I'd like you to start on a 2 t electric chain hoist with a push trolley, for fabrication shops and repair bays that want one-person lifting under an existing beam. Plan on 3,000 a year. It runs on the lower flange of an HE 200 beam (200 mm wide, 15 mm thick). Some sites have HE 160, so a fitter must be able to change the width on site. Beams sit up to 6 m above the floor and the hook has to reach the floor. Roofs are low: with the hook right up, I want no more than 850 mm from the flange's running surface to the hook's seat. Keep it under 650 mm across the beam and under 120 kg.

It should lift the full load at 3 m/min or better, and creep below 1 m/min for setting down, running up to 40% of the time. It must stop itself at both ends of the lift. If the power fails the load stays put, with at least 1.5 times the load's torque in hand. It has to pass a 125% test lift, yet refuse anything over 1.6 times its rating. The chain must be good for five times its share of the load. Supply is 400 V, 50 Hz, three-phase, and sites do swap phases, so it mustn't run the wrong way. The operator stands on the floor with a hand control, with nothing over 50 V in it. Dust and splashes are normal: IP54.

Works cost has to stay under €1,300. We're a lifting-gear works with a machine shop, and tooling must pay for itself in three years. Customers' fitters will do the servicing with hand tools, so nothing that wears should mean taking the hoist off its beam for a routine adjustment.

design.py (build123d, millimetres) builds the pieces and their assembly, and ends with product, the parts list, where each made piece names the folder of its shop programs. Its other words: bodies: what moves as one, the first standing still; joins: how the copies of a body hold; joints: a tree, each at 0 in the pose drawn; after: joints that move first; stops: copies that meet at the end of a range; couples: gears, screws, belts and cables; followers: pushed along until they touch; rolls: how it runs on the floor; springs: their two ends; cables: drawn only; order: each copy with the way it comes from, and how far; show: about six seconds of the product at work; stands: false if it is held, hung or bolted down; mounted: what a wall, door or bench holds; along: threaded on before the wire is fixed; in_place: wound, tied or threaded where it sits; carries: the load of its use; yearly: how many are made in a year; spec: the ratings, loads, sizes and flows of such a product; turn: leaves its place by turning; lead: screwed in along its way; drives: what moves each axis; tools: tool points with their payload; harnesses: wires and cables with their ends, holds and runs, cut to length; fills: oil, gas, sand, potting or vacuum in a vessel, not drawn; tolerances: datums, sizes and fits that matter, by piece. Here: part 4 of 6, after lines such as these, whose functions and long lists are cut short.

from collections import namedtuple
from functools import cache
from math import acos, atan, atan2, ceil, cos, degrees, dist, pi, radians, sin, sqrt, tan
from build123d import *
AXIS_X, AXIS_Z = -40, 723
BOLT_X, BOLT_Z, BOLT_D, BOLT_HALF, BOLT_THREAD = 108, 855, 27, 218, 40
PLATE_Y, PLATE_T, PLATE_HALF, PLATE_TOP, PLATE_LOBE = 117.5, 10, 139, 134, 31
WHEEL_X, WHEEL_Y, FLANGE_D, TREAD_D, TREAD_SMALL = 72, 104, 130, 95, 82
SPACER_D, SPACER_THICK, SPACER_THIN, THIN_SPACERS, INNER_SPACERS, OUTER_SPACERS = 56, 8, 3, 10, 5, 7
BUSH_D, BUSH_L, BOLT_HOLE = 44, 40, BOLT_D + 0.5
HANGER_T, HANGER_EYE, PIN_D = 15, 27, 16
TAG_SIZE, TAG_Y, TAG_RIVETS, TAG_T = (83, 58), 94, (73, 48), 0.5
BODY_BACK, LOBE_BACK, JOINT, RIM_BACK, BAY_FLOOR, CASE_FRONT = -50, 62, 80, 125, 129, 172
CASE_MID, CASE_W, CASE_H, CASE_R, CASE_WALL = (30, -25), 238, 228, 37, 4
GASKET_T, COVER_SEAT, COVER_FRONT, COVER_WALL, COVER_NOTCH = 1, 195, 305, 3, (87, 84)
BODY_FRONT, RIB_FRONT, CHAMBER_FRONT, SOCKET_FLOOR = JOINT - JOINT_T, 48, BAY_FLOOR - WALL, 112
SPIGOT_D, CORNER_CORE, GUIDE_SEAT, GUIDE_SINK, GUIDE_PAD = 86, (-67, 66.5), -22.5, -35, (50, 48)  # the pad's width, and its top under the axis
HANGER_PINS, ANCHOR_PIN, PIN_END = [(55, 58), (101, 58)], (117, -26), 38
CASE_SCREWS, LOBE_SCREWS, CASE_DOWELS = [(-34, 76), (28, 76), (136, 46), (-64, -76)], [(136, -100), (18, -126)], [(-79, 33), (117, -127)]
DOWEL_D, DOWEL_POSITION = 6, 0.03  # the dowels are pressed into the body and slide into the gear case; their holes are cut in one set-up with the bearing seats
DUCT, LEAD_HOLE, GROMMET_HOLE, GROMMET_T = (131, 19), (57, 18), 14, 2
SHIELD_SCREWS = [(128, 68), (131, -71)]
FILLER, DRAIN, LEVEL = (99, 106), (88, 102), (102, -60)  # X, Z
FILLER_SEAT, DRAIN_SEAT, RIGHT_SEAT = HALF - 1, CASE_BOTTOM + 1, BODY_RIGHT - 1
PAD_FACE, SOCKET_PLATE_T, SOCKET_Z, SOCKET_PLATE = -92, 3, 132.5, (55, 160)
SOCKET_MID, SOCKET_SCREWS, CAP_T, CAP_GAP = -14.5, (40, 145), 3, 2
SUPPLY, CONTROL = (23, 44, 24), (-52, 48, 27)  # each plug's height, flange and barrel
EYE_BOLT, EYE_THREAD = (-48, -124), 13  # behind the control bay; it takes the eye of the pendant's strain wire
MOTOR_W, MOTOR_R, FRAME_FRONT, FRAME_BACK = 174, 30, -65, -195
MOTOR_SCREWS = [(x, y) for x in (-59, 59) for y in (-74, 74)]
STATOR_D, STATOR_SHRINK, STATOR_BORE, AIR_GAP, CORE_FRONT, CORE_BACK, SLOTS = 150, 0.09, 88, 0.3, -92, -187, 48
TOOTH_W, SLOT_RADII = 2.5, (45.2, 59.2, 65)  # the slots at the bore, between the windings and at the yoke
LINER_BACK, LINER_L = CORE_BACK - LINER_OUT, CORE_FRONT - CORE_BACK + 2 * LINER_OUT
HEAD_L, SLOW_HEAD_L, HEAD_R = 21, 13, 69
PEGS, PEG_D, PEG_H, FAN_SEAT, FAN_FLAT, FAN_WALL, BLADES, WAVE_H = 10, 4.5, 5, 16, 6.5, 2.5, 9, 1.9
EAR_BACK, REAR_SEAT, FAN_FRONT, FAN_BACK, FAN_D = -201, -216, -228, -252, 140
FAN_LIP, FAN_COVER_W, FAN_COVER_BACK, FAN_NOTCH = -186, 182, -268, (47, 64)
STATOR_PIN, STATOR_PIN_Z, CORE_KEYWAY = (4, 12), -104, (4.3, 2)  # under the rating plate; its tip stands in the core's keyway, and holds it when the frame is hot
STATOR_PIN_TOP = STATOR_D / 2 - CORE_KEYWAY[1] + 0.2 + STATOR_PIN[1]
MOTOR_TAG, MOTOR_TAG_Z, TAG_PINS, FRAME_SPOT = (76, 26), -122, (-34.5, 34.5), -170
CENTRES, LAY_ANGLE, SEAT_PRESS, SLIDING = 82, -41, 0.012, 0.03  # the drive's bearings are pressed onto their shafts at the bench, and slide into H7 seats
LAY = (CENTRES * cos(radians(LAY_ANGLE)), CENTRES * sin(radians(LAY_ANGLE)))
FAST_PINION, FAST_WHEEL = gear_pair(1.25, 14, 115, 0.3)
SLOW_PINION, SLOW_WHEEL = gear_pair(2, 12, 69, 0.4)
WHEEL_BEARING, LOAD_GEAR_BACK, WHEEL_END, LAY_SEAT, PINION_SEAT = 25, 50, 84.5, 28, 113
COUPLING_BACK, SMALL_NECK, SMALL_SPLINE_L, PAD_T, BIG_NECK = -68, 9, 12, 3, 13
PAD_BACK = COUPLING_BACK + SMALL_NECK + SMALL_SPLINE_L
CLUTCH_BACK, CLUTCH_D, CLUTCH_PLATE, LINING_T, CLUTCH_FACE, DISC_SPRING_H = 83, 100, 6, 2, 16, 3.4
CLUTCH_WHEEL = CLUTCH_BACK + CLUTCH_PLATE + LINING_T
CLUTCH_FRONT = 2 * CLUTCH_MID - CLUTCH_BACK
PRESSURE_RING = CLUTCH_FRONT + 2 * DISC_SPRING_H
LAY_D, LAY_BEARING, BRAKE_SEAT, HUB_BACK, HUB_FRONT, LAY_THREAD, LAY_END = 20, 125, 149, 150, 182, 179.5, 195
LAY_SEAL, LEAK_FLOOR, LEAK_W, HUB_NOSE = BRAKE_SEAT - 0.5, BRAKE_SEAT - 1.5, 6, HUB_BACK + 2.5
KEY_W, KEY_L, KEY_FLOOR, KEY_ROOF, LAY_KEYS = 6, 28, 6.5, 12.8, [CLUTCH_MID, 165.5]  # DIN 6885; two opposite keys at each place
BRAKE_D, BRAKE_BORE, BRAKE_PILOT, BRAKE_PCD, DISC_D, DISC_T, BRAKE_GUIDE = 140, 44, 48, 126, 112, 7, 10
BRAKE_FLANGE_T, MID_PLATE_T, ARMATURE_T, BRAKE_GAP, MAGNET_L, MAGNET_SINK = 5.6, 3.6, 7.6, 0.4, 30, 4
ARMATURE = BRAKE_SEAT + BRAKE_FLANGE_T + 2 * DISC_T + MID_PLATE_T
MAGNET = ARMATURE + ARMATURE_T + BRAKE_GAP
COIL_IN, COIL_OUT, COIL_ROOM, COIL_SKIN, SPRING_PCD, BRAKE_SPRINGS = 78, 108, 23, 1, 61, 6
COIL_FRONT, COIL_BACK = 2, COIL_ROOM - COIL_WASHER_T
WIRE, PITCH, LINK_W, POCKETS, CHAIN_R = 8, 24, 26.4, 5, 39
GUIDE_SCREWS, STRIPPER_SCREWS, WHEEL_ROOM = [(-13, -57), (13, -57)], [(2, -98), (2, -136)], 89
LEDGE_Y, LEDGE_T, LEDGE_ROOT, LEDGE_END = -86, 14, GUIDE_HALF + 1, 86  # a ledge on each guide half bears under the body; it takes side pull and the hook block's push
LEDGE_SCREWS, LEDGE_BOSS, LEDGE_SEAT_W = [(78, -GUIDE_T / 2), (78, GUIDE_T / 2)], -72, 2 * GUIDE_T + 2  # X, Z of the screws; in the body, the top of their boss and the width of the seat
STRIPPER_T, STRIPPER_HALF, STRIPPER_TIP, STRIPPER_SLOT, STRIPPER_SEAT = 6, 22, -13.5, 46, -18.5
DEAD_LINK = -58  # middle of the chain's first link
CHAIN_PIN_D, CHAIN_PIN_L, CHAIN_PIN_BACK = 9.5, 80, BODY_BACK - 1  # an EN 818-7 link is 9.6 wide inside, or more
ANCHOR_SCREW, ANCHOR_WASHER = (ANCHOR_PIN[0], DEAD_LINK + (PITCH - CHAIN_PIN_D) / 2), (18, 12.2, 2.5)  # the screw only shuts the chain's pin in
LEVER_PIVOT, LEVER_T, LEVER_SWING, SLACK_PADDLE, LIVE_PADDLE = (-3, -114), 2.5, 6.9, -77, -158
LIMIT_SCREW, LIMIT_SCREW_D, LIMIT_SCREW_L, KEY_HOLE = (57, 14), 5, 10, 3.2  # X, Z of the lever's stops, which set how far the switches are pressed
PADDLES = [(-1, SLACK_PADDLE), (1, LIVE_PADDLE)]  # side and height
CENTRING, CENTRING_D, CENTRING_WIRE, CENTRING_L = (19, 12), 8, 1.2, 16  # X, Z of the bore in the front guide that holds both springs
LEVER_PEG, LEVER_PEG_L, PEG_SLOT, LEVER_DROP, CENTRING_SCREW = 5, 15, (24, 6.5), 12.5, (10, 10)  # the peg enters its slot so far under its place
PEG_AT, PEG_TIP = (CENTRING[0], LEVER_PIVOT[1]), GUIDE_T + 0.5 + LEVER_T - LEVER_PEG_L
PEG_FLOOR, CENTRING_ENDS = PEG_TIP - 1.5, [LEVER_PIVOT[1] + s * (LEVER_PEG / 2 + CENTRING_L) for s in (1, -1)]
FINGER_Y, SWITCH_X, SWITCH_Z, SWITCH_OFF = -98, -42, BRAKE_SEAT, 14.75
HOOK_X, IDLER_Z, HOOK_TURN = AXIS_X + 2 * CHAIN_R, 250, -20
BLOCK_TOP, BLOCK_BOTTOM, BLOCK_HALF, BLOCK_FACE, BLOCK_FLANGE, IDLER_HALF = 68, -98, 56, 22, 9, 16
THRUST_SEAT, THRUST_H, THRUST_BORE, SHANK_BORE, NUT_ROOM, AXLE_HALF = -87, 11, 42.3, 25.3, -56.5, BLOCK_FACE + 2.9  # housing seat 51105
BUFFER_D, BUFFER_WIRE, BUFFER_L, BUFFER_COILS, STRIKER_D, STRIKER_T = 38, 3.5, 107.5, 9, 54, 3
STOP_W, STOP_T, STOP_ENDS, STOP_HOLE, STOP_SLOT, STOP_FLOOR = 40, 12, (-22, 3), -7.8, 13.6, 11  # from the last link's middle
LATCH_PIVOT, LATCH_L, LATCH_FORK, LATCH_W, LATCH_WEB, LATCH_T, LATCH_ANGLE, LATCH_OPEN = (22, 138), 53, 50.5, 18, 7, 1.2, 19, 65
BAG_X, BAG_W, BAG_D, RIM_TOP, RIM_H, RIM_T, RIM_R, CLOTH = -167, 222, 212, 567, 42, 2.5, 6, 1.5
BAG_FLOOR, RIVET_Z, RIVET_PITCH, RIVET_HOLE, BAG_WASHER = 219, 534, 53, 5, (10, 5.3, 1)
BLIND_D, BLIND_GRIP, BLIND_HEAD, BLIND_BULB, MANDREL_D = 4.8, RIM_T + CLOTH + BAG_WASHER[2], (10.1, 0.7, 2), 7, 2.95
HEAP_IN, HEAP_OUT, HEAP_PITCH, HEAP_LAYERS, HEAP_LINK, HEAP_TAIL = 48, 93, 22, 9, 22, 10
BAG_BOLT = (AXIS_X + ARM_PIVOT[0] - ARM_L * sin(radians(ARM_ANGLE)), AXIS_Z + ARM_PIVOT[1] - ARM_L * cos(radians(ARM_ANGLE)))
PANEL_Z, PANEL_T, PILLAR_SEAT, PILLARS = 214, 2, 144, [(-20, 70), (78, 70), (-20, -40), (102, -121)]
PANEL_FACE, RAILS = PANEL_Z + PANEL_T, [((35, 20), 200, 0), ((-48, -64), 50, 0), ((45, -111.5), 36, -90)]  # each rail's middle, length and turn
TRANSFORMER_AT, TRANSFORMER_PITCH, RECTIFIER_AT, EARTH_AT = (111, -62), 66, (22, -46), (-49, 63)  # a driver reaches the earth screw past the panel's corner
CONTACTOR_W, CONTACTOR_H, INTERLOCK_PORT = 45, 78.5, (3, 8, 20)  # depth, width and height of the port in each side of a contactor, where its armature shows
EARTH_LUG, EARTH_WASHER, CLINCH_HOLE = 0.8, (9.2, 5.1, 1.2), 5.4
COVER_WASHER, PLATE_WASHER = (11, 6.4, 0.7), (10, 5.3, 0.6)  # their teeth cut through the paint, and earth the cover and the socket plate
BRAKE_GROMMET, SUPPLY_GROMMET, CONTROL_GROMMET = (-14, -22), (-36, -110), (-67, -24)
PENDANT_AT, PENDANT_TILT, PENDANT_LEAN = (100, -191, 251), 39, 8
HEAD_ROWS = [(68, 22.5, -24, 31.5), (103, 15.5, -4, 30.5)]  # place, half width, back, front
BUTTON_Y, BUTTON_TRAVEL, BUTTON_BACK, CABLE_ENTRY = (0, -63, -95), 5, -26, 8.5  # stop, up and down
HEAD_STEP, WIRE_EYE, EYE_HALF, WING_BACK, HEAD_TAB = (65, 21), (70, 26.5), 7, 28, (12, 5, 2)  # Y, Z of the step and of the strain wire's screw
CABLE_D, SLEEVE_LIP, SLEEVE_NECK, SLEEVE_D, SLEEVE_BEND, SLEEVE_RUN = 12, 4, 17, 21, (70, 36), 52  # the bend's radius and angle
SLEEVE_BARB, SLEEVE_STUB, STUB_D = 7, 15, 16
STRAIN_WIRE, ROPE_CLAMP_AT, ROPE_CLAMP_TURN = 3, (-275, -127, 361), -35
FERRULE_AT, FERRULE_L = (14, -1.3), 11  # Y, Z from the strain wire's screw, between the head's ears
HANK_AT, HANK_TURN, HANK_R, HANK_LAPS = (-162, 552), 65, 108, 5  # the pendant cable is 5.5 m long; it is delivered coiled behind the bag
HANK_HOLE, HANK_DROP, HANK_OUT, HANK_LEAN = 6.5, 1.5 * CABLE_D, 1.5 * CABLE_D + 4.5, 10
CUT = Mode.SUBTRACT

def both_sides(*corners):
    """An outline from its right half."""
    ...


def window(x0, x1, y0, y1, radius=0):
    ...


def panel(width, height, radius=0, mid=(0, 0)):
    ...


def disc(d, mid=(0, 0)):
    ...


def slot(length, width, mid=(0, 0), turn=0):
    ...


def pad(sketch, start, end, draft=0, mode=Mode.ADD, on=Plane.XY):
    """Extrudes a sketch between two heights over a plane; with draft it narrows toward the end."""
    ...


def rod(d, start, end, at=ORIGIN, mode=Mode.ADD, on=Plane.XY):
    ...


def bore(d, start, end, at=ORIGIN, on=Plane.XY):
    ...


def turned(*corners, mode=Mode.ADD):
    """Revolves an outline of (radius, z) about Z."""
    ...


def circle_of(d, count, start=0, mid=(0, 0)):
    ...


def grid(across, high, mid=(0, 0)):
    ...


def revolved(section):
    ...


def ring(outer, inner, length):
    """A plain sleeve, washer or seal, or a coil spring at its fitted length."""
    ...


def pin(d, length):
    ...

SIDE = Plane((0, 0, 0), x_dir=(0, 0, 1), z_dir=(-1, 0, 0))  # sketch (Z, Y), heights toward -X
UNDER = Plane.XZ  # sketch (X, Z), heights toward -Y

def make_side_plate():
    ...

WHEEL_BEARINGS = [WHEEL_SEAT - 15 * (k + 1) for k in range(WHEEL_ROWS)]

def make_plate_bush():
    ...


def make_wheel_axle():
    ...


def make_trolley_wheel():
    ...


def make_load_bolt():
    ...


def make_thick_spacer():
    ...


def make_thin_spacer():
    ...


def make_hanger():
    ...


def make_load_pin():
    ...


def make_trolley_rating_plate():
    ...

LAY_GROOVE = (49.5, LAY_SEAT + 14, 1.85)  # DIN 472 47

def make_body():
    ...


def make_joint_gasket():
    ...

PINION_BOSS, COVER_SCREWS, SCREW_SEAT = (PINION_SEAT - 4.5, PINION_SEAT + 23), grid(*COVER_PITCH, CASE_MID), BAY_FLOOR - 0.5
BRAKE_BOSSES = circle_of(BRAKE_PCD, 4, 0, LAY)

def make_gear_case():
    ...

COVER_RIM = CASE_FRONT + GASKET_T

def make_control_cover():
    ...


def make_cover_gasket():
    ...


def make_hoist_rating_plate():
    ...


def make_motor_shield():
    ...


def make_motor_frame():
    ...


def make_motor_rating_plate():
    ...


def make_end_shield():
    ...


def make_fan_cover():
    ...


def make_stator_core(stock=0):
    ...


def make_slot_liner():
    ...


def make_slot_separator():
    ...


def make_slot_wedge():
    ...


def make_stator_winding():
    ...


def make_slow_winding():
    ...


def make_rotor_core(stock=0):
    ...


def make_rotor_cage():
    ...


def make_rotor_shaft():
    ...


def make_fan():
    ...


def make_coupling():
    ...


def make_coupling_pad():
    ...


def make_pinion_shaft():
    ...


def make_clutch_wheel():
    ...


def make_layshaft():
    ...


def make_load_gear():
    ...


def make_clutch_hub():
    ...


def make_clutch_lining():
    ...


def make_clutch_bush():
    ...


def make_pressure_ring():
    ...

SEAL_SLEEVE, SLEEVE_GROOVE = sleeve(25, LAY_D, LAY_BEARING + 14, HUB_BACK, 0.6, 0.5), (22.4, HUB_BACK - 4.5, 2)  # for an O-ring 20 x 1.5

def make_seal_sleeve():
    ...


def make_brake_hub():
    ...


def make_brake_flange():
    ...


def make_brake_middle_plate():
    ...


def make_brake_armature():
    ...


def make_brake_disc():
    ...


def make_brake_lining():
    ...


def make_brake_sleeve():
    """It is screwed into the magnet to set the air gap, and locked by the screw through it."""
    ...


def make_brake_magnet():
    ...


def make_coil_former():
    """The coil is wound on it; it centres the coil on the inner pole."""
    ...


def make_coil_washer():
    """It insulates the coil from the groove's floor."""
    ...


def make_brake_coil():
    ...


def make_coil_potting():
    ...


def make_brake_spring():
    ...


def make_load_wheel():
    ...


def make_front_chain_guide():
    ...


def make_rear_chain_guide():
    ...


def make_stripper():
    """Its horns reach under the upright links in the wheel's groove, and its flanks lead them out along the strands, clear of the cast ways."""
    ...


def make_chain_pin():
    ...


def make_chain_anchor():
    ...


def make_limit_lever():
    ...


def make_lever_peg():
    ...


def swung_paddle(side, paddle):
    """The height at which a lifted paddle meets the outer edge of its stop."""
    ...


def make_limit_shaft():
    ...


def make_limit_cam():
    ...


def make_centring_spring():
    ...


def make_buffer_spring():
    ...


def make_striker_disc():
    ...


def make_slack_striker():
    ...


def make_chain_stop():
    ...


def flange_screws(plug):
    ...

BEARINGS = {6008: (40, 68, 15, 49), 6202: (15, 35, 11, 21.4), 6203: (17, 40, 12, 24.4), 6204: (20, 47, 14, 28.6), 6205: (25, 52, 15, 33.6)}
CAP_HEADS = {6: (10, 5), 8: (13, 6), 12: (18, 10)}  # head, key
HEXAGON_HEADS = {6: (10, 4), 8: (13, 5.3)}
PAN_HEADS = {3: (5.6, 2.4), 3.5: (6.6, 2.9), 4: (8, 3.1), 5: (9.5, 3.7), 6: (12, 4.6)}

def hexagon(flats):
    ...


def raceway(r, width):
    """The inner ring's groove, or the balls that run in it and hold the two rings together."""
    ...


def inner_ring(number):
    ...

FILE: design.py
@cache
def outer_ring(number):
    _, d, width, between = BEARINGS[number]
    with BuildPart() as part:
        turned((between / 2 + 0.05, 0.3), (d / 2 - 3, 0.3), (d / 2 - 3, 0), (d / 2, 0, -0.5), (d / 2, width, -0.5), (d / 2 - 3, width), (d / 2 - 3, width - 0.3), (between / 2 + 0.05, width - 0.3),
               *raceway(between / 2 + 0.05, width)[::-1])
    return part.part


@cache
def cap_screw(d, length):
    head, key = CAP_HEADS[d]
    with BuildPart() as part:
        turned((0, -length), (d / 2 - 0.6, -length), (d / 2, 0.6 - length), (d / 2, 0), (head / 2, 0), (head / 2, 0.9 * d), (0.45 * head, d), (0, d))
        pad(hexagon(key), 0.45 * d, d, mode=CUT)
    return part.part

@cache
def pan_screw(d, length):
    head, high = PAN_HEADS[d]
    with BuildPart() as part:
        turned((0, -length), (0.38 * d, -length), (d / 2, 0.12 * d - length), (d / 2, 0), (head / 2, 0), (head / 2, high, 0.6 * high), (0, high))
        for turn in (0, 90):
            pad(slot(0.55 * head, 0.2 * d, turn=turn), 0.4 * high, high, mode=CUT)
    return part.part


def set_screw(d, length):
    with BuildPart() as part:
        turned((0, -length), (d / 2, -length, -0.12 * d), (d / 2, 0), (0, 0))
        pad(hexagon(d / 2), -3.9, 0, mode=CUT)
    return part.part


def hexagon_head(flats, start, end):
    corner, bevel = flats / cos(pi / 6) / 2 + 0.01, 0.06 * flats
    with BuildPart() as head:
        pad(hexagon(flats), start, end)
        turned((0, start), (0.49 * flats, start), (corner, start + bevel), (corner, end - bevel), (0.49 * flats, end), (0, end), mode=Mode.INTERSECT)
    add(head.part)


@cache
def hexagon_bolt(d, length):
    flats, high = HEXAGON_HEADS[d]
    with BuildPart() as part:
        hexagon_head(flats, 0, high)
        rod(d, -length, 0)
    return part.part


@cache
def locking_nut(d, flats, hexagon_h, height):
    with BuildPart() as part:
        hexagon_head(flats, 0, hexagon_h)
        turned((0, hexagon_h), (0.46 * flats, hexagon_h), (0.46 * flats, height, 0.05 * flats), (0, height))
        bore(d, 0, height)
    return part.part


@cache
def rivet(d, grip):
    with BuildPart() as part:
        with BuildSketch(Plane.XZ):
            with BuildLine():
                Polyline((0.875 * d, 0), (d / 2, 0), (d / 2, -grip), (0.875 * d, -grip))
                TangentArc((0, 0.6 * d), (0.875 * d, 0), tangent=(1, 0))
                TangentArc((0, -grip - 0.6 * d), (0.875 * d, -grip), tangent=(1, 0))
                Line((0, 0.6 * d), (0, -grip - 0.6 * d))
            make_face()
        revolve(axis=Axis.Z)
    return part.part


def make_bag_rivet():
    """A blind rivet as set: the mandrel has swollen its far end."""
    d, back, (head, rim, crown), hole = BLIND_D, -BLIND_GRIP, BLIND_HEAD, MANDREL_D / 2
    with BuildPart() as part:
        with BuildSketch(Plane.XZ):
            with BuildLine():
                Polyline((head / 2, rim), (head / 2, 0), (d / 2, 0), (d / 2, back))
                Spline((d / 2, back), (BLIND_BULB / 2, back - 0.4 * d), (0.54 * d, back - d), tangents=((1, 0), (-0.2, -1)))
                Polyline((0.54 * d, back - d), (hole, back - d), (hole, crown))
                ThreePointArc((hole, crown), (0.32 * head, rim + 0.72 * (crown - rim)), (head / 2, rim))
            make_face()
        revolve(axis=Axis.Z)
    return part.part


def make_rivet_mandrel():
    tail = -BLIND_GRIP - BLIND_D
    with BuildPart() as part:
        rod(MANDREL_D, tail, 0.3 * BLIND_HEAD[2])  # broken off inside the rivet's head
        rod(0.92 * BLIND_D, tail - 0.4 * BLIND_D, tail)
        fillet(part.edges().group_by(Axis.Z)[0], 0.25 * BLIND_D)
    return part.part


def make_eye_bolt():
    with BuildPart() as part:  # DIN 580 M6
        turned((0, -EYE_THREAD), (3, -EYE_THREAD, -0.6), (3, 0), (10, 0), (10, 2.7), (6, 6), (0, 6))
        with Locations(Pos(0, 0, 18) * Rot(90, 0, 0)):
            Torus(14, 3.95)
    return part.part


def make_grooved_pin():
    return revolved([(0, -6), (1.25, -6, -0.4), (1.25, 0), (2.2, 0), (2.2, 1.5, 1.4), (0, 1.5)])


def make_grease_nipple():
    with BuildPart() as part:
        turned((0, -5.5), (3, -5.5, -0.6), (3, 3), (2.45, 4.4), (2.45, 5.8), (3.25, 6.8), (3.25, 7.9), (1.6, 10.5), (0, 10.5))
        pad(Rot(0, 0, 30) * hexagon(7), 0, 3)
        bore(2.5, -5.5, 3)
        bore(2, 10, 10.5)
        add(Pos(0, 0, 9.6) * Solid.make_sphere(0.9))  # the ball that closes it
    return part.part


def lock_washer(outer, inner, thickness):
    with BuildPart() as part:  # pressed flat
        add(ring(outer, inner, thickness))
        pad(window(0, outer, -0.3, 0.3), 0, thickness, mode=CUT)
    return part.part


def toothed_washer(outer, inner, thickness):
    with BuildPart() as part:  # pressed flat
        add(ring(outer, inner, thickness))
        with PolarLocations(inner / 2, 8):
            Box((outer - inner) / 2, 0.2 * inner, 4 * thickness, mode=CUT)
    return part.part


def make_clinch_nut():
    return revolved([(2, -0.9), (CLINCH_HOLE / 2, -0.9), (CLINCH_HOLE / 2, 0), (3.95, 0), (3.95, 2), (2, 2)])


@cache
def circlip(outer, inner, thickness, eyes):
    with BuildPart() as part:
        add(ring(outer, inner, thickness))
        lugs = [circle_of(eyes, 1, 90 + s * degrees(8 / eyes))[0] for s in (-1, 1)]
        rod(4.4, 0, thickness, lugs)
        bore(2, 0, thickness, lugs)
        pad(window(-1.5, 1.5, 0, outer), 0, thickness, mode=CUT)
    return part.part


def make_layshaft_key():
    with BuildPart() as part:
        pad(slot(KEY_L, KEY_W), 0, KEY_W)
        chamfer(part.faces().filter_by(Axis.Z).edges(), 0.3)
    return part.part


def spring_pin(d, length):
    with BuildPart() as part:
        rod(d, -length, 0)
        chamfer(part.edges().filter_by(GeomType.CIRCLE), 0.2 * d, 0.1 * d)
        bore(0.6 * d, -length, 0)
        pad(window(-0.06 * d, 0.06 * d, -d, 0), -length, 0, mode=CUT)
    return part.part


def shaft_seal(shaft, outer, width=7):
    """Its open side, with the garter spring, faces the oil at +Z; its rubber case is 0.1 over the bore."""
    r, room = shaft / 2, (outer + 0.1 - shaft) / 2
    case = [(0.93, 0), (1, 0.1), (1, 0.9), (0.93, 1), (0.76, 1), (0.72, 0.95), (0.72, 0.28)]
    lip = [(0.3, 0.28), (0.25, 0.42), (0.3, 0.56), (0.3, 0.76), (0.36, 0.8), (0.36, 0.88), (0.3, 0.95), (0.23, 0.95), (0, 0.72), (0.205, 0.28), (0.22, 0)]
    with BuildPart() as part:
        turned(*[(r + a * room, b * width) for a, b in case], *[(r + a * width, b * width) for a, b in lip])
        revolve(Plane.XZ * disc(0.14 * width, (r + 0.34 * width, 0.66 * width)), Axis.Z)
    return part.part


def make_needle_cage():
    with BuildPart() as part:
        add(ring(26, 22.6, IDLER_HALF))
        rod(3.98, 1.5, IDLER_HALF - 1.5, circle_of(24, 13))
    return part.part


def thrust_washer(inner, outer):
    with BuildPart() as part:
        turned((inner / 2, 0, 0.6), (outer / 2, 0, 0.6), (outer / 2, 3.75), (inner / 2, 3.75))
        revolve(Plane.XZ * disc(6.6, (16.75, 5.61)), Axis.Z, mode=CUT)
    return part.part


def make_thrust_balls():
    with BuildPart() as part:
        turned((13.07, -1.11), (20.43, -1.11), (20.43, 1.11), (13.07, 1.11))
        with PolarLocations(16.75, 14):
            Sphere(3.175)
    return part.part


def make_disc_spring():
    with BuildPart() as part:  # 4.1 high when free
        turned((12.7, 0), (25, DISC_SPRING_H - 3), (25, DISC_SPRING_H), (12.7, 3))
    return part.part


def make_clutch_nut():
    with BuildPart() as part:
        add(ring(32, 20, 10))
        with PolarLocations(16, 4):
            Box(4, 4, 20, mode=CUT)
    return part.part


def make_breather_plug():
    with BuildPart() as part:
        rod(16, -12, 0)
        rod(21, 0, 3)
        hexagon_head(17, 3, 9)
        bore(4, -12, 7)
        bore(2, -9, 9, [(0, 5.5)], on=UNDER)
    return part.part


def make_oil_plug():
    with BuildPart() as part:
        turned((0, -8), (5, -8, -0.6), (5, 0), (7, 0), (7, 3, -0.5), (0, 3))
        pad(hexagon(5), -2, 3, mode=CUT)
    return part.part


def make_sealing_cap():
    return revolved([(0, 5.5), (15.5, 5.5, 0.5), (15.5, 0), (17.5, 0, -0.7), (17.5, 7, 0.8), (0, 7)])


def make_sleeve_o_ring():
    with BuildPart() as part:
        Torus((LAY_D + 1.5) / 2, 0.75)
    return part.part


def make_wave_washer():
    wave = (WAVE_H - 0.5) / 2
    rims = [Edge.make_spline([(*spot, wave + wave * cos(k * pi / 6)) for k, spot in enumerate(circle_of(d, 36))], periodic=True) for d in (33.2, 39.6)]
    with BuildPart() as part:
        extrude(Face.make_surface_from_curves(*rims), 0.5, (0, 0, 1))
    return part.part


def grommet(hole, wall):
    r = hole / 2
    return revolved([(r - 2, 2, 0.4), (r + 1.5, 2, 0.8), (r + 1.5, 0), (r, 0), (r, -wall), (r + 1.5, -wall), (r + 1.5, -wall - 2, 0.8), (r - 2, -wall - 2, 0.4)])


def make_cut_out():
    with BuildPart() as part:  # its leads leave toward Y
        pad(panel(7.5, 20, 1), 0, 4)
        fillet(part.edges().group_by(Axis.Z)[-1], 0.8)
    return part.part


def make_pillar():
    with BuildPart() as part:
        pad(hexagon(8), 0, PANEL_Z - PILLAR_SEAT)
        rod(5, -8, 0)
        bore(5, PANEL_Z - PILLAR_SEAT - 12, PANEL_Z - PILLAR_SEAT)
    return part.part


def socket(plug):
    _, flange, barrel = plug
    with BuildPart() as part:
        turned((0, -16), (barrel / 2, -16), (barrel / 2, 0), (flange / 2, 0), (flange / 2, 2.5, 1), (barrel / 2 + 3, 2.5), (barrel / 2 + 3, 9, 1), (barrel / 2 - 2, 9), (barrel / 2 - 2, -4), (0, -4))
        bore(3.4, 0, 3, flange_screws(plug))
    return part.part


PLUG_L = 47


def cable_plug(plug):
    r = plug[2] / 2
    with BuildPart() as part:
        turned((0, -4), (r - 2, -4), (r - 2, 9), (r + 1, 9), (r + 1, 17, 1), (r - 0.5, 17), (r - 0.5, 18), (r, 18), (r, 33, 1.5), (r - 3, 35), (r - 3, PLUG_L, 1), (0, PLUG_L))
        bore(1, 19, 31, circle_of(2 * r + 0.3, 30))  # grip
        pad(panel(9, 2 * r + 2, 2), 38, PLUG_L - 1)  # cable clamp and its screws
        rod(5, -6.5, 6.5, [(42, -r + 2), (42, r - 2)], on=SIDE)
    return part.part


def rail(length):
    with BuildPart() as part:  # EN 60715, 35 x 7.5
        pad(both_sides((13.5, 0), (13.5, 6.5), (17.5, 6.5), (17.5, 7.5), (12.5, 7.5), (12.5, 1)), -length / 2, length / 2, on=Plane.YZ)
        bore(4.5, 0, 1, [(5 - length / 2, 0), (length / 2 - 5, 0)])
    return part.part


def rail_device(width, height, depth, nose, shoulder):
    with BuildPart() as part:
        pad(panel(width, height), 0, shoulder + 5.5)
        pad(panel(width, nose), 0, depth + 5.5)
        pad(panel(width, 33.8), 0, 5.5, mode=CUT)
        pad(panel(width, 35.2), 4.3, 5.5, mode=CUT)
        for s in (-1, 1):
            pad(panel(0.8 * width, 16, 0, (0, s * height / 2)), 0.55 * shoulder + 1.5, 0.55 * shoulder + 9.5, mode=CUT)
    return part.part


def terminals(width):
    return rail_device(width, 47.7, 42, 28, 30)


@cache
def make_contactor():
    with BuildPart() as part:
        add(rail_device(CONTACTOR_W, 58, CONTACTOR_H - 5.5, 34.8, 51.1))
        pad(panel(36, 12, 0, (0, -17.4)), 62, 70, mode=CUT)  # the upper deck takes the coil's and the interlock's wires
        bore(5, 54, 57, [(x, y) for x in (-15, -5, 5, 15) for y in (-23, 23)])
        bore(4.5, 76, 79, [(x, -9) for x in (-12, -4, 4, 12)])
        depth, width, height = INTERLOCK_PORT
        for s in (-1, 1):
            pad(panel(2 * depth, width, 0, (s * CONTACTOR_W / 2, 0)), CONTACTOR_H - 6 - height, CONTACTOR_H - 6, mode=CUT)
    return part.part


def make_contactor_interlock():
    depth, width, height = INTERLOCK_PORT
    with BuildPart() as part:  # its rocker lets only one of the two armatures pull in
        pad(panel(2 * depth, width, 0.5), CONTACTOR_H - 6 - height, CONTACTOR_H - 6)
    return part.part


def make_transformer():
    with BuildPart() as part:
        pad(panel(TRANSFORMER_PITCH + 10, 26, 2), 0, 1)
        pad(panel(56, 26), 0, 49)
        pad(window(-18, 18, 10, 39, 4), -24, 24, on=UNDER)
        pad(panel(40, 16), 49, 61)
        bore(4.5, 0, 1, [(s * TRANSFORMER_PITCH / 2, 0) for s in (-1, 1)])
    return part.part


def make_rectifier():
    with BuildPart() as part:
        pad(window(-17, 17, -46, -6, 2), 0, 22)
        pad(window(-6, 6, -8, 6, 2), 0, 1)
        bore(4.5, 0, 1)
    return part.part


def make_limit_switch():
    with BuildPart() as part:  # V3 size, about its middle plane
        pad(panel(27.8, 15.9, 1), -5.15, 5.15)
        bore(3.1, -6, 6, [(-11.1, 5.15), (11.1, -5.15)])
        bore(3.4, -9, -1.95, [(6.3, 0)], on=UNDER)
        for tab in (window(-9.25, -8.75, -15.95, -7), window(13, 21.9, 4.25, 4.75)):
            pad(tab, -2.4, 2.4)
    return part.part


def make_limit_plunger():
    with BuildPart() as part:
        rod(3.2, -10.75, -4.75, [(6.3, 0)], on=UNDER)
        fillet(part.edges().group_by(Axis.Y)[-1], 1)
    return part.part


def button_body(high):
    with BuildPart() as part:  # 22 device
        pad(panel(29, 29, 5), 0, high)
        fillet(part.edges().group_by(Axis.Z)[-1], 2)
        rod(22, -14, 0)
        pad(panel(16, 14, 1), BUTTON_BACK, -14)  # contact block
        pad(panel(15.2, 15.2, 5.1), -8, high, mode=CUT)
    return part.part


def make_button_nut():
    with BuildPart() as part:
        add(ring(26, 22, 5))
        bore(2, 0, 5, circle_of(26.6, 8))
    return part.part


def make_button_cap():
    with BuildPart() as part:
        pad(panel(15, 15, 5), BUTTON_TRAVEL - 8, 13)
        fillet(part.edges().group_by(Axis.Z)[-1], 1.5)
    return part.part


def make_stop_head():
    with BuildPart() as part:
        pad(panel(15, 15, 5), BUTTON_TRAVEL - 8, 10)
        turned((0, 10), (16, 10), (16, 30, 1.5), (0, 30.5))
    return part.part


def make_cable_tie():
    with BuildPart() as part:  # round the pendant cable and, toward -X, its strain wire
        pad(slot(CABLE_D + STRAIN_WIRE + 2, CABLE_D + 2, (-STRAIN_WIRE / 2, 0)), -1.8, 1.8)
        pad(panel(6, 5, 1, (-CABLE_D / 2 - STRAIN_WIRE - 3, 0)), -3, 3)
        pad(panel(14, 1, 0.2, (-CABLE_D / 2 - STRAIN_WIRE - 11, 0)), -1.8, 1.8)  # tail
        pad(slot(CABLE_D + STRAIN_WIRE, CABLE_D, (-STRAIN_WIRE / 2, 0)), -3, 3, mode=CUT)
    return part.part


def make_hank_tie():
    with BuildPart() as part:  # its barbed foot stands on Z, the cable runs along Y
        rod(3 * CABLE_D + 3, -3.8, 3.8, [(HANK_DROP, HANK_OUT)], on=UNDER)
        pad(panel(10, 10, 2), 0, 2)
        pad(window(-0.75, 0.75, -3.8, 3.8), 2, HANK_OUT)
        bore(3 * CABLE_D, -5, 5, [(HANK_DROP, HANK_OUT)], on=UNDER)
        turned((0, 0), (HANK_HOLE / 2 - 0.1, 0), (HANK_HOLE / 2 - 0.1, -RIM_T), (HANK_HOLE / 2 + 0.5, -RIM_T), (2, -RIM_T - 5), (0, -RIM_T - 5))
        pad(panel(2, 10), 0, -RIM_T - 5, mode=CUT)
    return part.part


def make_wire_ferrule():
    with BuildPart() as part:  # as pressed
        pad(slot(2 * STRAIN_WIRE + 2.6, STRAIN_WIRE + 2.6, turn=90) - slot(2 * STRAIN_WIRE, STRAIN_WIRE, turn=90), 0, -FERRULE_L, on=UNDER)
    return part.part


def make_ear_clamp():
    with BuildPart() as part:  # as pinched
        pad(disc(STUB_D + 1.2) + window(0, STUB_D / 2 + 3.2, -2.4, 2.4, 1.2), 0, 7)
        pad(disc(STUB_D) + window(0, STUB_D / 2 + 2.6, -1.8, 1.8, 0.6), 0, 7, mode=CUT)
    return part.part


def make_rope_clamp():
    with BuildPart() as part:
        pad(both_sides((10, -4, 2), (10, 4, 2), (5, 4, 1), (3, 2, 1)), -15, 15, on=UNDER)
        hexagon_head(9, 2, 8)
        rod(5, 0, 11)
        bore(STRAIN_WIRE, -15, 15, [(-5, 0), (5, 0)], on=UNDER)
    return part.part


@cache
def chain_link(wire=WIRE, pitch=PITCH, width=LINK_W):
    """Long along X, flat in the XY plane."""
    with BuildPart() as part:
        with BuildSketch(Plane.YZ):
            with Locations(((width - wire) / 2, 0)):
                Circle(wire / 2)
        sweep(path=slot(pitch + wire, width - wire).wire())
    return part.part.solid()


def chain_line(run):
    """The point so far along the chain from its dead end: down, under the idler, up, over the load wheel and down."""
    top, low, bend = DEAD_LINK + (PITCH - WIRE) / 2, IDLER_Z - AXIS_Z, pi * CHAIN_R
    if run < top - low:
        return 3 * CHAIN_R, top - run
    if (run := run - top + low) < bend:
        return CHAIN_R * (2 + cos(run / CHAIN_R)), low - CHAIN_R * sin(run / CHAIN_R)
    if (run := run - bend) < -low:
        return CHAIN_R, low + run
    if (run := run + low) < bend:
        return CHAIN_R * cos(run / CHAIN_R), CHAIN_R * sin(run / CHAIN_R)
    return -CHAIN_R, bend - run


@cache
def taut_links():
    """Each link's place; upright and flat links take turns, and hinge on the flat ones' wire."""
    places, run = [], 0
    while chain_line(run)[0] > -CHAIN_R or len(places) % 2:
        flat = len(places) % 2
        span = PITCH + (WIRE if flat else -WIRE) - 0.04
        a, step = chain_line(run), span
        for _ in range(6):
            step += span - dist(a, chain_line(run + step))
        b, run = chain_line(run + step), run + step
        places.append(Pos((a[0] + b[0]) / 2, (a[1] + b[1]) / 2) * Rot(0, 0, degrees(atan2(b[1] - a[1], b[0] - a[0]))) * Rot(90 * flat, 0, 0))
    return places


@cache
def slack_links():
    """From the load wheel into the bag, over the heap, and down through the buffer to the stop"""
    x, step, floor = AXIS_X - CHAIN_R, PITCH - 0.04, BAG_FLOOR + CLOTH - STOP_ENDS[0]
    top = AXIS_Z + (taut_links()[-1] * Pos((PITCH + WIRE) / 2, 0)).position.Y - WIRE + 0.04
    round_bag = lambda radius, eighths, z: Vector(*circle_of(2 * radius, 1, 45 * eighths, (BAG_X, 0))[0], z)
    drop = [Vector(x, 0, top - (k - 0.5) * step) for k in range(11)]
    turn = [round_bag(HEAP_OUT - 8 - 6 * k, k, floor + (HEAP_LAYERS - 0.75) * HEAP_PITCH) for k in range(1, 8)]
    tail = [round_bag(HEAP_TAIL, 0, floor + (k - 0.5) * step) for k in range(6, -1, -1)]
    path = Edge.make_spline([drop[-1], *turn, tail[0]], [(0, 0, -1), (0, 0, -1)], scale=False)
    count = 2 * int(path.length / HEAP_LINK / 2)
    joints = drop + path.positions([k / count for k in range(1, count)]) + tail
    places = []
    for k, (a, b) in enumerate(zip(joints, joints[1:])):
        side = (b - a).cross(Vector(a.X - BAG_X, a.Y))
        lean = 15 * max(0, min(k - len(drop) + 2, count + len(drop) - 1 - k, 3))  # heaped links lie on their edges
        places.append(Plane((a + b) / 2, x_dir=b - a, z_dir=side).location * Rot(90 * k + lean, 0, 0))
    return places


def make_load_chain():
    return Part([place * chain_link() for place in taut_links()])


def make_slack_chain():
    with BuildPart() as heap:
        for k in range(HEAP_LAYERS):
            revolve(Plane.XZ * slot(HEAP_OUT - HEAP_IN, HEAP_PITCH, ((HEAP_IN + HEAP_OUT) / 2, (k + 0.5) * HEAP_PITCH)), Axis.Z)
    return Part([Pos(BAG_X, 0, BAG_FLOOR + CLOTH + 1) * heap.part.solid(), *each(chain_link(), slack_links())])


# ---------------------------------------------------------------- places
HOIST = Pos(AXIS_X, 0, AXIS_Z) * Rot(90, 0, 0)
TROLLEY = Pos(0, 0, BOLT_Z) * Rot(90, 0, 0)
BLOCK = Pos(HOOK_X, 0, IDLER_Z) * Rot(90, 0, 0)
HOOK = Pos(HOOK_X, 0, 0) * Rot(0, 0, HOOK_TURN)
LATCH = HOOK * Rot(90, 0, 0) * Pos(*LATCH_PIVOT) * Rot(0, 0, LATCH_ANGLE)
PENDANT = Pos(*PENDANT_AT) * Rot(90 - PENDANT_TILT, 0, -PENDANT_LEAN)
SLEEVE = PENDANT * Pos(0, HEAD_ROWS[-1][0], CABLE_ENTRY) * Rot(-90, 0, -degrees(atan(sin(radians(PENDANT_LEAN)) / tan(radians(PENDANT_TILT)))))
WIRE_SCREW = PENDANT * Pos(0, *WIRE_EYE) * Rot(0, -90, 0)
FLIP, UPRIGHT = Rot(180, 0, 0), Rot(-90, 0, 0)
SIDES = [Rot(0, 0, a) * TROLLEY * Pos(0, 0, PLATE_Y) for a in (0, 180)]
WHEELS = [side * Pos(x, WHEEL_Y) for side in SIDES for x in (-WHEEL_X, WHEEL_X)]
BOLT_ENDS = [side * Pos(x, 0) for side in SIDES for x in (-BOLT_X, BOLT_X)]
MOTOR_PLATE = HOIST * SIDE.location * Pos(MOTOR_TAG_Z, 0, MOTOR_W / 2)
SOCKETS = HOIST * SIDE.location * Pos(SOCKET_Z, SOCKET_MID, GASKET_T - PAD_FACE)
PLUGS = [SOCKETS * Pos(0, plug[0] - SOCKET_MID, SOCKET_PLATE_T + CAP_T) for plug in (SUPPLY, CONTROL)]
UPPER_RAIL, TERMINALS, PHASE_RELAY = [HOIST * Pos(*middle, PANEL_FACE + 2) * Rot(0, 0, turn) for middle, _, turn in RAILS]
CONTACTORS, MOTOR_TERMINALS = [UPPER_RAIL * Pos(CONTACTOR_W * (k - 1.5) - 5, 0) for k in range(4)], UPPER_RAIL * Pos(92.5, 0)  # up, down, main and speed
TRANSFORMER, RECTIFIER = HOIST * Pos(*TRANSFORMER_AT, PANEL_FACE) * Rot(0, 0, 90), HOIST * Pos(*RECTIFIER_AT, PANEL_FACE)
BREATHER = HOIST * Pos(FILLER[0], FILLER_SEAT, FILLER[1]) * UPRIGHT
OIL_PLUGS = [HOIST * UNDER.location * Pos(*DRAIN, -DRAIN_SEAT), HOIST * SIDE.location * Pos(*LEVEL, -RIGHT_SEAT) * FLIP]
CUT_OUTS = [HOIST * Rot(0, 0, -22) * Pos(radius, 0, CORE_FRONT + head) for radius, head in ((HEAD_R - 6, HEAD_L), (SLOT_RADII[0] + 6, SLOW_HEAD_L))]
STATOR_SLOTS = [HOIST * Rot(0, 0, 360 * k / SLOTS) for k in range(SLOTS)]
ROPE_CLAMP = Pos(*ROPE_CLAMP_AT) * Rot(0, 0, ROPE_CLAMP_TURN)
CABLE_TIE = ROPE_CLAMP * Pos(5 + (CABLE_D + STRAIN_WIRE) / 2, 0, -29)
BAG, BAG_HANG = Pos(BAG_X, 0), Pos(BAG_BOLT[0], 0, BAG_BOLT[1]) * Rot(90, 0, 0)
BAG_BOLT_SEAT, HANK_TIE = BAG_HANG * FLIP * Pos(0, 0, BAG_D / 2), Pos(HANK_AT[0], BAG_D / 2, HANK_AT[1]) * UPRIGHT * Rot(0, 0, HANK_TURN)
SWITCHES = [HOIST * Pos(SWITCH_X, FINGER_Y, SWITCH_Z + 5.15) * Rot(a, 0, 0) * Pos(0, -SWITCH_OFF) for a in (0, 180)]
BUTTONS = [PENDANT * Pos(0, y) for y in BUTTON_Y]
CENTRING_SEATS = [HOIST * Pos(*PEG_AT, CENTRING[1]) * Rot(a, 0, 0) * Pos(0, 0, LEVER_PEG / 2) for a in (-90, 90)]
LIMIT_STOPS = [HOIST * Pos(s * LIMIT_SCREW[0], swung_paddle(s, y), LIMIT_SCREW[1]) * UPRIGHT * FLIP for s, y in PADDLES]
BUFFERS = [BLOCK * Pos(x, BLOCK_TOP) * UPRIGHT for x in (-CHAIN_R, CHAIN_R)]
CHAIN_STOP = slack_links()[-1] * FLIP * Rot(0, 0, 90)
SLACK_BUFFER = CHAIN_STOP * Pos(0, STOP_ENDS[1]) * UPRIGHT
KEY_SEAT = Pos(KEY_FLOOR, 0) * Rot(0, 90, 0)
BRAKE = HOIST * Pos(*LAY) * Rot(0, 0, -45)
BRAKE_SPRING_SEATS = [BRAKE * Pos(*spot, ARMATURE + ARMATURE_T) for spot in circle_of(SPRING_PCD, BRAKE_SPRINGS)]
BRAKE_DISCS = [BRAKE_SEAT + BRAKE_FLANGE_T + k * (DISC_T + MID_PLATE_T) for k in (0, 1)]


def at(z, spot=(0, 0), turn=0):
    return HOIST * Pos(*spot, z) * Rot(0, 0, turn)


def slot_strips(radius):
    return [place * Pos(radius, 0, LINER_BACK + LINER_L / 2) * Plane.YZ.location for place in STATOR_SLOTS]


def pocket_turn(centre, pick):
    """The angle at which a pocket wheel meets the highest or lowest flat link."""
    link = pick((place.position for place in taut_links()[1::2]), key=lambda p: p.Y)
    return degrees(atan2(link.Y - centre[1], link.X - centre[0]))


def meshed(turn, count, toward, other):
    """The angle of a gear of other teeth that lies toward, and meshes with, one of count teeth."""
    return (toward + 180 + 180 / other - (turn - toward) * count / other) % (360 / other)


WHEEL_TURN, IDLER_TURN = pocket_turn((0, 0), max), pocket_turn((2 * CHAIN_R, IDLER_Z - AXIS_Z), min)
LAY_TURN = meshed(WHEEL_TURN, SLOW_WHEEL.count, LAY_ANGLE, SLOW_PINION.count)
ROTOR_TURN = meshed(LAY_TURN, FAST_WHEEL.count, LAY_ANGLE + 180, FAST_PINION.count)


def lay(z):
    return at(z, LAY, LAY_TURN)


def each(piece, places):
    return [place * piece for place in places]


if __name__ == "__main__":
    rotor, idler = at(0, turn=ROTOR_TURN), BLOCK * Rot(0, 0, IDLER_TURN)
    wheel_seats, lay_seats = [at(WHEEL_BEARING), at(-WHEEL_BEARING - 15)], [lay(LAY_SEAT), lay(LAY_BEARING), at(COUPLING_BACK - 14)]
    trolley_seats, thrust = [w * Pos(0, 0, z) for z in WHEEL_BEARINGS for w in WHEELS], HOOK * Pos(0, 0, IDLER_Z + THRUST_SEAT)
    thick = [-BUSH_L - SPACER_THICK * k for k in range(INNER_SPACERS, 0, -1)] + [PLATE_T + SPACER_THICK * k for k in range(OUTER_SPACERS)]
    thin = [HANGER_T / 2 - PLATE_Y + SPACER_THIN * k for k in range(THIN_SPACERS)]
    assembly = Compound(children=[
        HOIST * make_body(),  # Body-1
        at(BODY_FRONT) * make_joint_gasket(),  # Joint gasket-1
        HOIST * make_gear_case(),  # Gear case-1
        *each(cap_screw(6, 60), [at(SCREW_SEAT, p) for p in CASE_SCREWS + LOBE_SCREWS]),  # Case screw
        *each(pin(DOWEL_D, 20), [at(JOINT - 10, p) for p in CASE_DOWELS]),  # Case dowel
        BREATHER * ring(22, 16.2, 1.5),  # Breather ring-1
        BREATHER * Pos(0, 0, 1.5) * make_breather_plug(),  # Breather plug-1
        *each(ring(14, 10.2, 1), OIL_PLUGS),  # Oil plug ring
        *each(make_oil_plug(), [seat * Pos(0, 0, 1) for seat in OIL_PLUGS]),  # Oil plug
        at(CASE_FRONT, CASE_MID) * make_cover_gasket(),  # Cover gasket-1
        at(COVER_RIM, CASE_MID) * make_control_cover(),  # Control cover-1
        *each(toothed_washer(*COVER_WASHER), [at(COVER_SEAT, p) for p in COVER_SCREWS]),  # Cover washer
        *each(pan_screw(6, 35), [at(COVER_SEAT + COVER_WASHER[2], p) for p in COVER_SCREWS]),  # Cover screw
        at(COVER_FRONT - TAG_T, CASE_MID) * make_hoist_rating_plate(),  # Hoist rating plate-1

        *each(make_side_plate(), SIDES),  # Side plate
        *each(make_plate_bush(), [end * FLIP for end in BOLT_ENDS]),  # Plate bush
        *each(make_wheel_axle(), WHEELS),  # Wheel axle
        *each(make_trolley_wheel(), WHEELS),  # Trolley wheel
        *each(inner_ring(6205), trolley_seats),  # Bearing 6205 inner
        *each(outer_ring(6205), trolley_seats),  # Bearing 6205 outer
        *each(circlip(30, 23.9, 1.2, 28.6), [seat * Pos(0, 0, -1.2) for seat in trolley_seats[-4:]]),  # Axle circlip
        *each(circlip(55, 47, 2, 47), [seat * Pos(0, 0, -2) for seat in trolley_seats[-4:]]),  # Wheel circlip
        TROLLEY * make_hanger(),  # Hanger-1
        *each(make_load_pin(), [at(BODY_BACK + 0.3, p) for p in (*HANGER_PINS, ANCHOR_PIN)]),  # Load pin
        *each(make_load_bolt(), [TROLLEY * Pos(-BOLT_X, 0) * FLIP, TROLLEY * Pos(BOLT_X, 0)]),  # Load bolt
        *each(make_thin_spacer(), [end * Pos(0, 0, z) for z in thin for end in BOLT_ENDS]),  # Thin spacer
        *each(make_thick_spacer(), [end * Pos(0, 0, z) for z in thick for end in BOLT_ENDS]),  # Thick spacer
        *each(locking_nut(BOLT_D, 46, 19, 22), [end * Pos(0, 0, thick[-1] + SPACER_THICK) * Rot(0, 0, 20) for end in BOLT_ENDS]),  # Load bolt nut
        SIDES[0] * Pos(0, TAG_Y, PLATE_T) * make_trolley_rating_plate(),  # Trolley rating plate-1
        *each(rivet(3, PLATE_T + TAG_T), [SIDES[0] * Pos(*p, PLATE_T + TAG_T) for p in grid(*TAG_RIVETS, (0, TAG_Y))]),  # Plate rivet

        HOIST * make_motor_shield(),  # Motor shield-1
        *each(cap_screw(8, 30), [at(FRAME_FRONT, p) * FLIP for p in SHIELD_SCREWS]),  # Shield screw

        *each(grommet(GROMMET_HOLE, GROMMET_T), [at(BODY_BACK, LEAD_HOLE), at(PANEL_FACE, SUPPLY_GROMMET), at(PANEL_FACE, CONTROL_GROMMET)]),  # Large grommet
        HOIST * make_motor_frame(),  # Motor frame-1
        MOTOR_PLATE * make_motor_rating_plate(),  # Motor rating plate-1
        *each(make_grooved_pin(), [MOTOR_PLATE * Pos(x, 0, TAG_T) for x in TAG_PINS]),  # Grooved pin
        HOIST * make_stator_core(),  # Stator core-1
        HOIST * SIDE.location * Pos(STATOR_PIN_Z, 0, STATOR_PIN_TOP) * spring_pin(*STATOR_PIN),  # Stator pin-1
        *each(make_slot_liner(), STATOR_SLOTS),  # Slot liner
        *each(make_slot_separator(), slot_strips(SLOT_RADII[1])),  # Slot separator
        *each(make_slot_wedge(), slot_strips(SLOT_RADII[0])),  # Slot wedge
        HOIST * make_stator_winding(),  # Stator winding-1
        HOIST * make_slow_winding(),  # Slow winding-1
        *each(make_cut_out(), CUT_OUTS),  # Thermal cut-out
        rotor * make_rotor_shaft(),  # Rotor shaft-1
        rotor * make_rotor_core(),  # Rotor core-1
        rotor * make_rotor_cage(),  # Rotor cage-1
        at(REAR_SEAT) * inner_ring(6203),  # Bearing 6203 inner-1
        at(REAR_SEAT) * outer_ring(6203),  # Bearing 6203 outer-1
        at(REAR_SEAT - WAVE_H) * make_wave_washer(),  # Wave washer-1
        HOIST * make_end_shield(),  # End shield-1
        rotor * make_fan(),  # Fan-1
        rotor * Pos(0, 0, FAN_BACK - 1) * circlip(20, 15.2, 1, 20),  # Fan circlip-1
        at(FAN_LIP) * FLIP * make_fan_cover(),  # Fan cover-1
        *each(cap_screw(8, 170), [at(EAR_BACK - COVER_WALL, p) * FLIP for p in MOTOR_SCREWS]),  # Motor screw

        rotor * make_coupling(),  # Coupling-1
        at(PAD_BACK) * make_coupling_pad(),  # Coupling pad-1
        rotor * make_pinion_shaft(),  # Pinion shaft-1
        at(PINION_SEAT) * inner_ring(6202),  # Bearing 6202 inner-1
        at(PINION_SEAT) * outer_ring(6202),  # Bearing 6202 outer-1
        *each(circlip(37, 31.4, 1.5, 31), [at(PINION_SEAT - 1.5), at(PINION_SEAT + 11)]),  # Bearing circlip
        rotor * Pos(0, 0, PINION_SEAT + 11) * circlip(18.5, 14.3, 1, 18.8),  # Pinion circlip-1
        at(PINION_BOSS[1] - 7) * make_sealing_cap(),  # Sealing cap-1
        lay(0) * make_layshaft(),  # Layshaft-1
        *each(inner_ring(6204), lay_seats),  # Bearing 6204 inner
        *each(outer_ring(6204), lay_seats),  # Bearing 6204 outer
        at(LAY_GROOVE[1], LAY, LAY_ANGLE - 90) * circlip(49.5, 42, 1.75, 42),  # Layshaft circlip-1
        *each(make_layshaft_key(), [lay(z) * Rot(0, 0, a) * KEY_SEAT for z in LAY_KEYS for a in (0, 180)]),  # Layshaft key
        *each(make_clutch_hub(), [lay(CLUTCH_BACK), lay(CLUTCH_FRONT) * FLIP]),  # Clutch hub
        lay(0) * make_clutch_wheel(),  # Clutch wheel-1
        lay(CLUTCH_WHEEL) * make_clutch_bush(),  # Clutch bush-1
        *each(make_clutch_lining(), [lay(CLUTCH_WHEEL - LINING_T), lay(CLUTCH_WHEEL + CLUTCH_FACE)]),  # Clutch lining
        *each(make_disc_spring(), [lay(CLUTCH_FRONT), lay(PRESSURE_RING) * FLIP]),  # Disc spring
        lay(0) * make_pressure_ring(),  # Pressure ring-1
        lay(0) * make_seal_sleeve(),  # Seal sleeve-1
        lay(SLEEVE_GROOVE[1] + 1) * make_sleeve_o_ring(),  # Sleeve O-ring-1
        lay(LAY_SEAL) * FLIP * shaft_seal(25, 40),  # Layshaft seal-1
        lay(HUB_FRONT) * make_clutch_nut(),  # Clutch nut-1
        at(0, turn=WHEEL_TURN) * make_load_gear(),  # Load gear-1
        at(0, turn=WHEEL_TURN) * make_load_wheel(),  # Load wheel-1
        at(JOINT) * circlip(44, 36, 1.75, 42),  # Gear circlip-1
        *each(inner_ring(6008), wheel_seats),  # Bearing 6008 inner
        *each(outer_ring(6008), wheel_seats),  # Bearing 6008 outer
        at(RIB_FRONT - 7) * shaft_seal(40, 62),  # Wheel seal-1
        at(JOINT - 2.5) * shaft_seal(15, 26),  # Pinion seal-1

        lay(0) * make_brake_hub(),  # Brake hub-1
        BRAKE * Pos(0, 0, BRAKE_SEAT) * make_brake_flange(),  # Brake flange-1
        *each(make_brake_disc(), [lay(z + LINING_T) for z in BRAKE_DISCS]),  # Brake disc
        *each(make_brake_lining(), [lay(z + side) for z in BRAKE_DISCS for side in (0, DISC_T - LINING_T)]),  # Brake lining
        BRAKE * Pos(0, 0, BRAKE_DISCS[0] + DISC_T) * make_brake_middle_plate(),  # Brake middle plate-1
        BRAKE * Pos(0, 0, ARMATURE) * make_brake_armature(),  # Brake armature-1
        BRAKE * Pos(0, 0, MAGNET) * make_brake_magnet(),  # Brake magnet-1
        BRAKE * Pos(0, 0, MAGNET + COIL_BACK) * make_coil_washer(),  # Coil washer-1
        BRAKE * Pos(0, 0, MAGNET + COIL_FRONT) * make_coil_former(),  # Coil former-1
        BRAKE * Pos(0, 0, MAGNET) * make_brake_coil(),  # Brake coil-1
        BRAKE * Pos(0, 0, MAGNET) * make_coil_potting(),  # Coil potting-1
        *each(make_brake_spring(), BRAKE_SPRING_SEATS),  # Brake spring
        *each(make_brake_sleeve(), [at(MAGNET, p) for p in BRAKE_BOSSES]),  # Brake sleeve
        *each(hexagon_bolt(6, 70), [at(MAGNET + MAGNET_L - MAGNET_SINK, p) for p in BRAKE_BOSSES]),  # Brake screw

        HOIST * make_front_chain_guide(),  # Front chain guide-1
        HOIST * make_rear_chain_guide(),  # Rear chain guide-1
        HOIST * make_stripper(),  # Stripper-1
        *each(cap_screw(6, 50), [at(GUIDE_SINK, p) * FLIP for p in GUIDE_SCREWS]),  # Guide screw
        *each(cap_screw(6, 35), [at(STRIPPER_SEAT, p) * FLIP for p in STRIPPER_SCREWS]),  # Stripper screw
        *each(cap_screw(6, 25), [HOIST * UNDER.location * Pos(*p, LEDGE_T - LEDGE_Y) for p in LEDGE_SCREWS]),  # Ledge screw
        HOIST * make_chain_anchor(),  # Chain anchor-1
        at(CHAIN_PIN_BACK, ANCHOR_SCREW) * make_chain_pin(),  # Chain pin-1
        at(FRAME_FRONT, ANCHOR_SCREW) * FLIP * lock_washer(*ANCHOR_WASHER),  # Anchor lock washer-1
        at(FRAME_FRONT - ANCHOR_WASHER[2], ANCHOR_SCREW) * FLIP * cap_screw(12, 16),  # Anchor screw-1
        HOIST * make_load_chain(),  # Load chain-1
        make_slack_chain(),  # Slack chain-1
        *each(make_buffer_spring(), [*BUFFERS, SLACK_BUFFER]),  # Buffer spring
        BUFFERS[0] * Pos(0, 0, BUFFER_L) * make_striker_disc(),  # Striker disc-1
        SLACK_BUFFER * Pos(0, 0, BUFFER_L) * make_slack_striker(),  # Slack striker-1
        *each(make_chain_stop(), [CHAIN_STOP, CHAIN_STOP * Rot(0, 180, 0)]),  # Chain stop
        CHAIN_STOP * Pos(0, STOP_HOLE, STOP_FLOOR) * cap_screw(8, 35),  # Stop screw-1
        CHAIN_STOP * Pos(0, STOP_HOLE, -STOP_FLOOR) * Rot(0, 0, 90) * FLIP * locking_nut(8, 13, 6.8, 9.2),  # Stop nut-1
        HOIST * make_limit_lever(),  # Limit lever-1
        at(PEG_TIP, PEG_AT) * make_lever_peg(),  # Lever peg-1
        at(0, LEVER_PIVOT) * make_limit_shaft(),  # Limit shaft-1
        at(LOBE_BACK - 0.9, LEVER_PIVOT) * ring(12, 6, 0.7),  # Limit shaft clip-1
        at(0, LEVER_PIVOT) * make_limit_cam(),  # Limit cam-1
        at(SWITCH_Z + 5, LEVER_PIVOT) * Rot(0, 90, 0) * Pos(0, 0, 8) * spring_pin(3, 16),  # Cam pin-1
        *each(make_centring_spring(), CENTRING_SEATS),  # Centring spring
        HOIST * Pos(CENTRING[0], CENTRING_ENDS[1] - CENTRING_SCREW[1], CENTRING[1]) * UPRIGHT * FLIP * set_screw(*CENTRING_SCREW),  # Centring screw-1
        *each(set_screw(LIMIT_SCREW_D, LIMIT_SCREW_L), LIMIT_STOPS),  # Limit screw
        *each(make_limit_switch(), SWITCHES),  # Limit switch
        *each(make_limit_plunger(), SWITCHES),  # Limit plunger
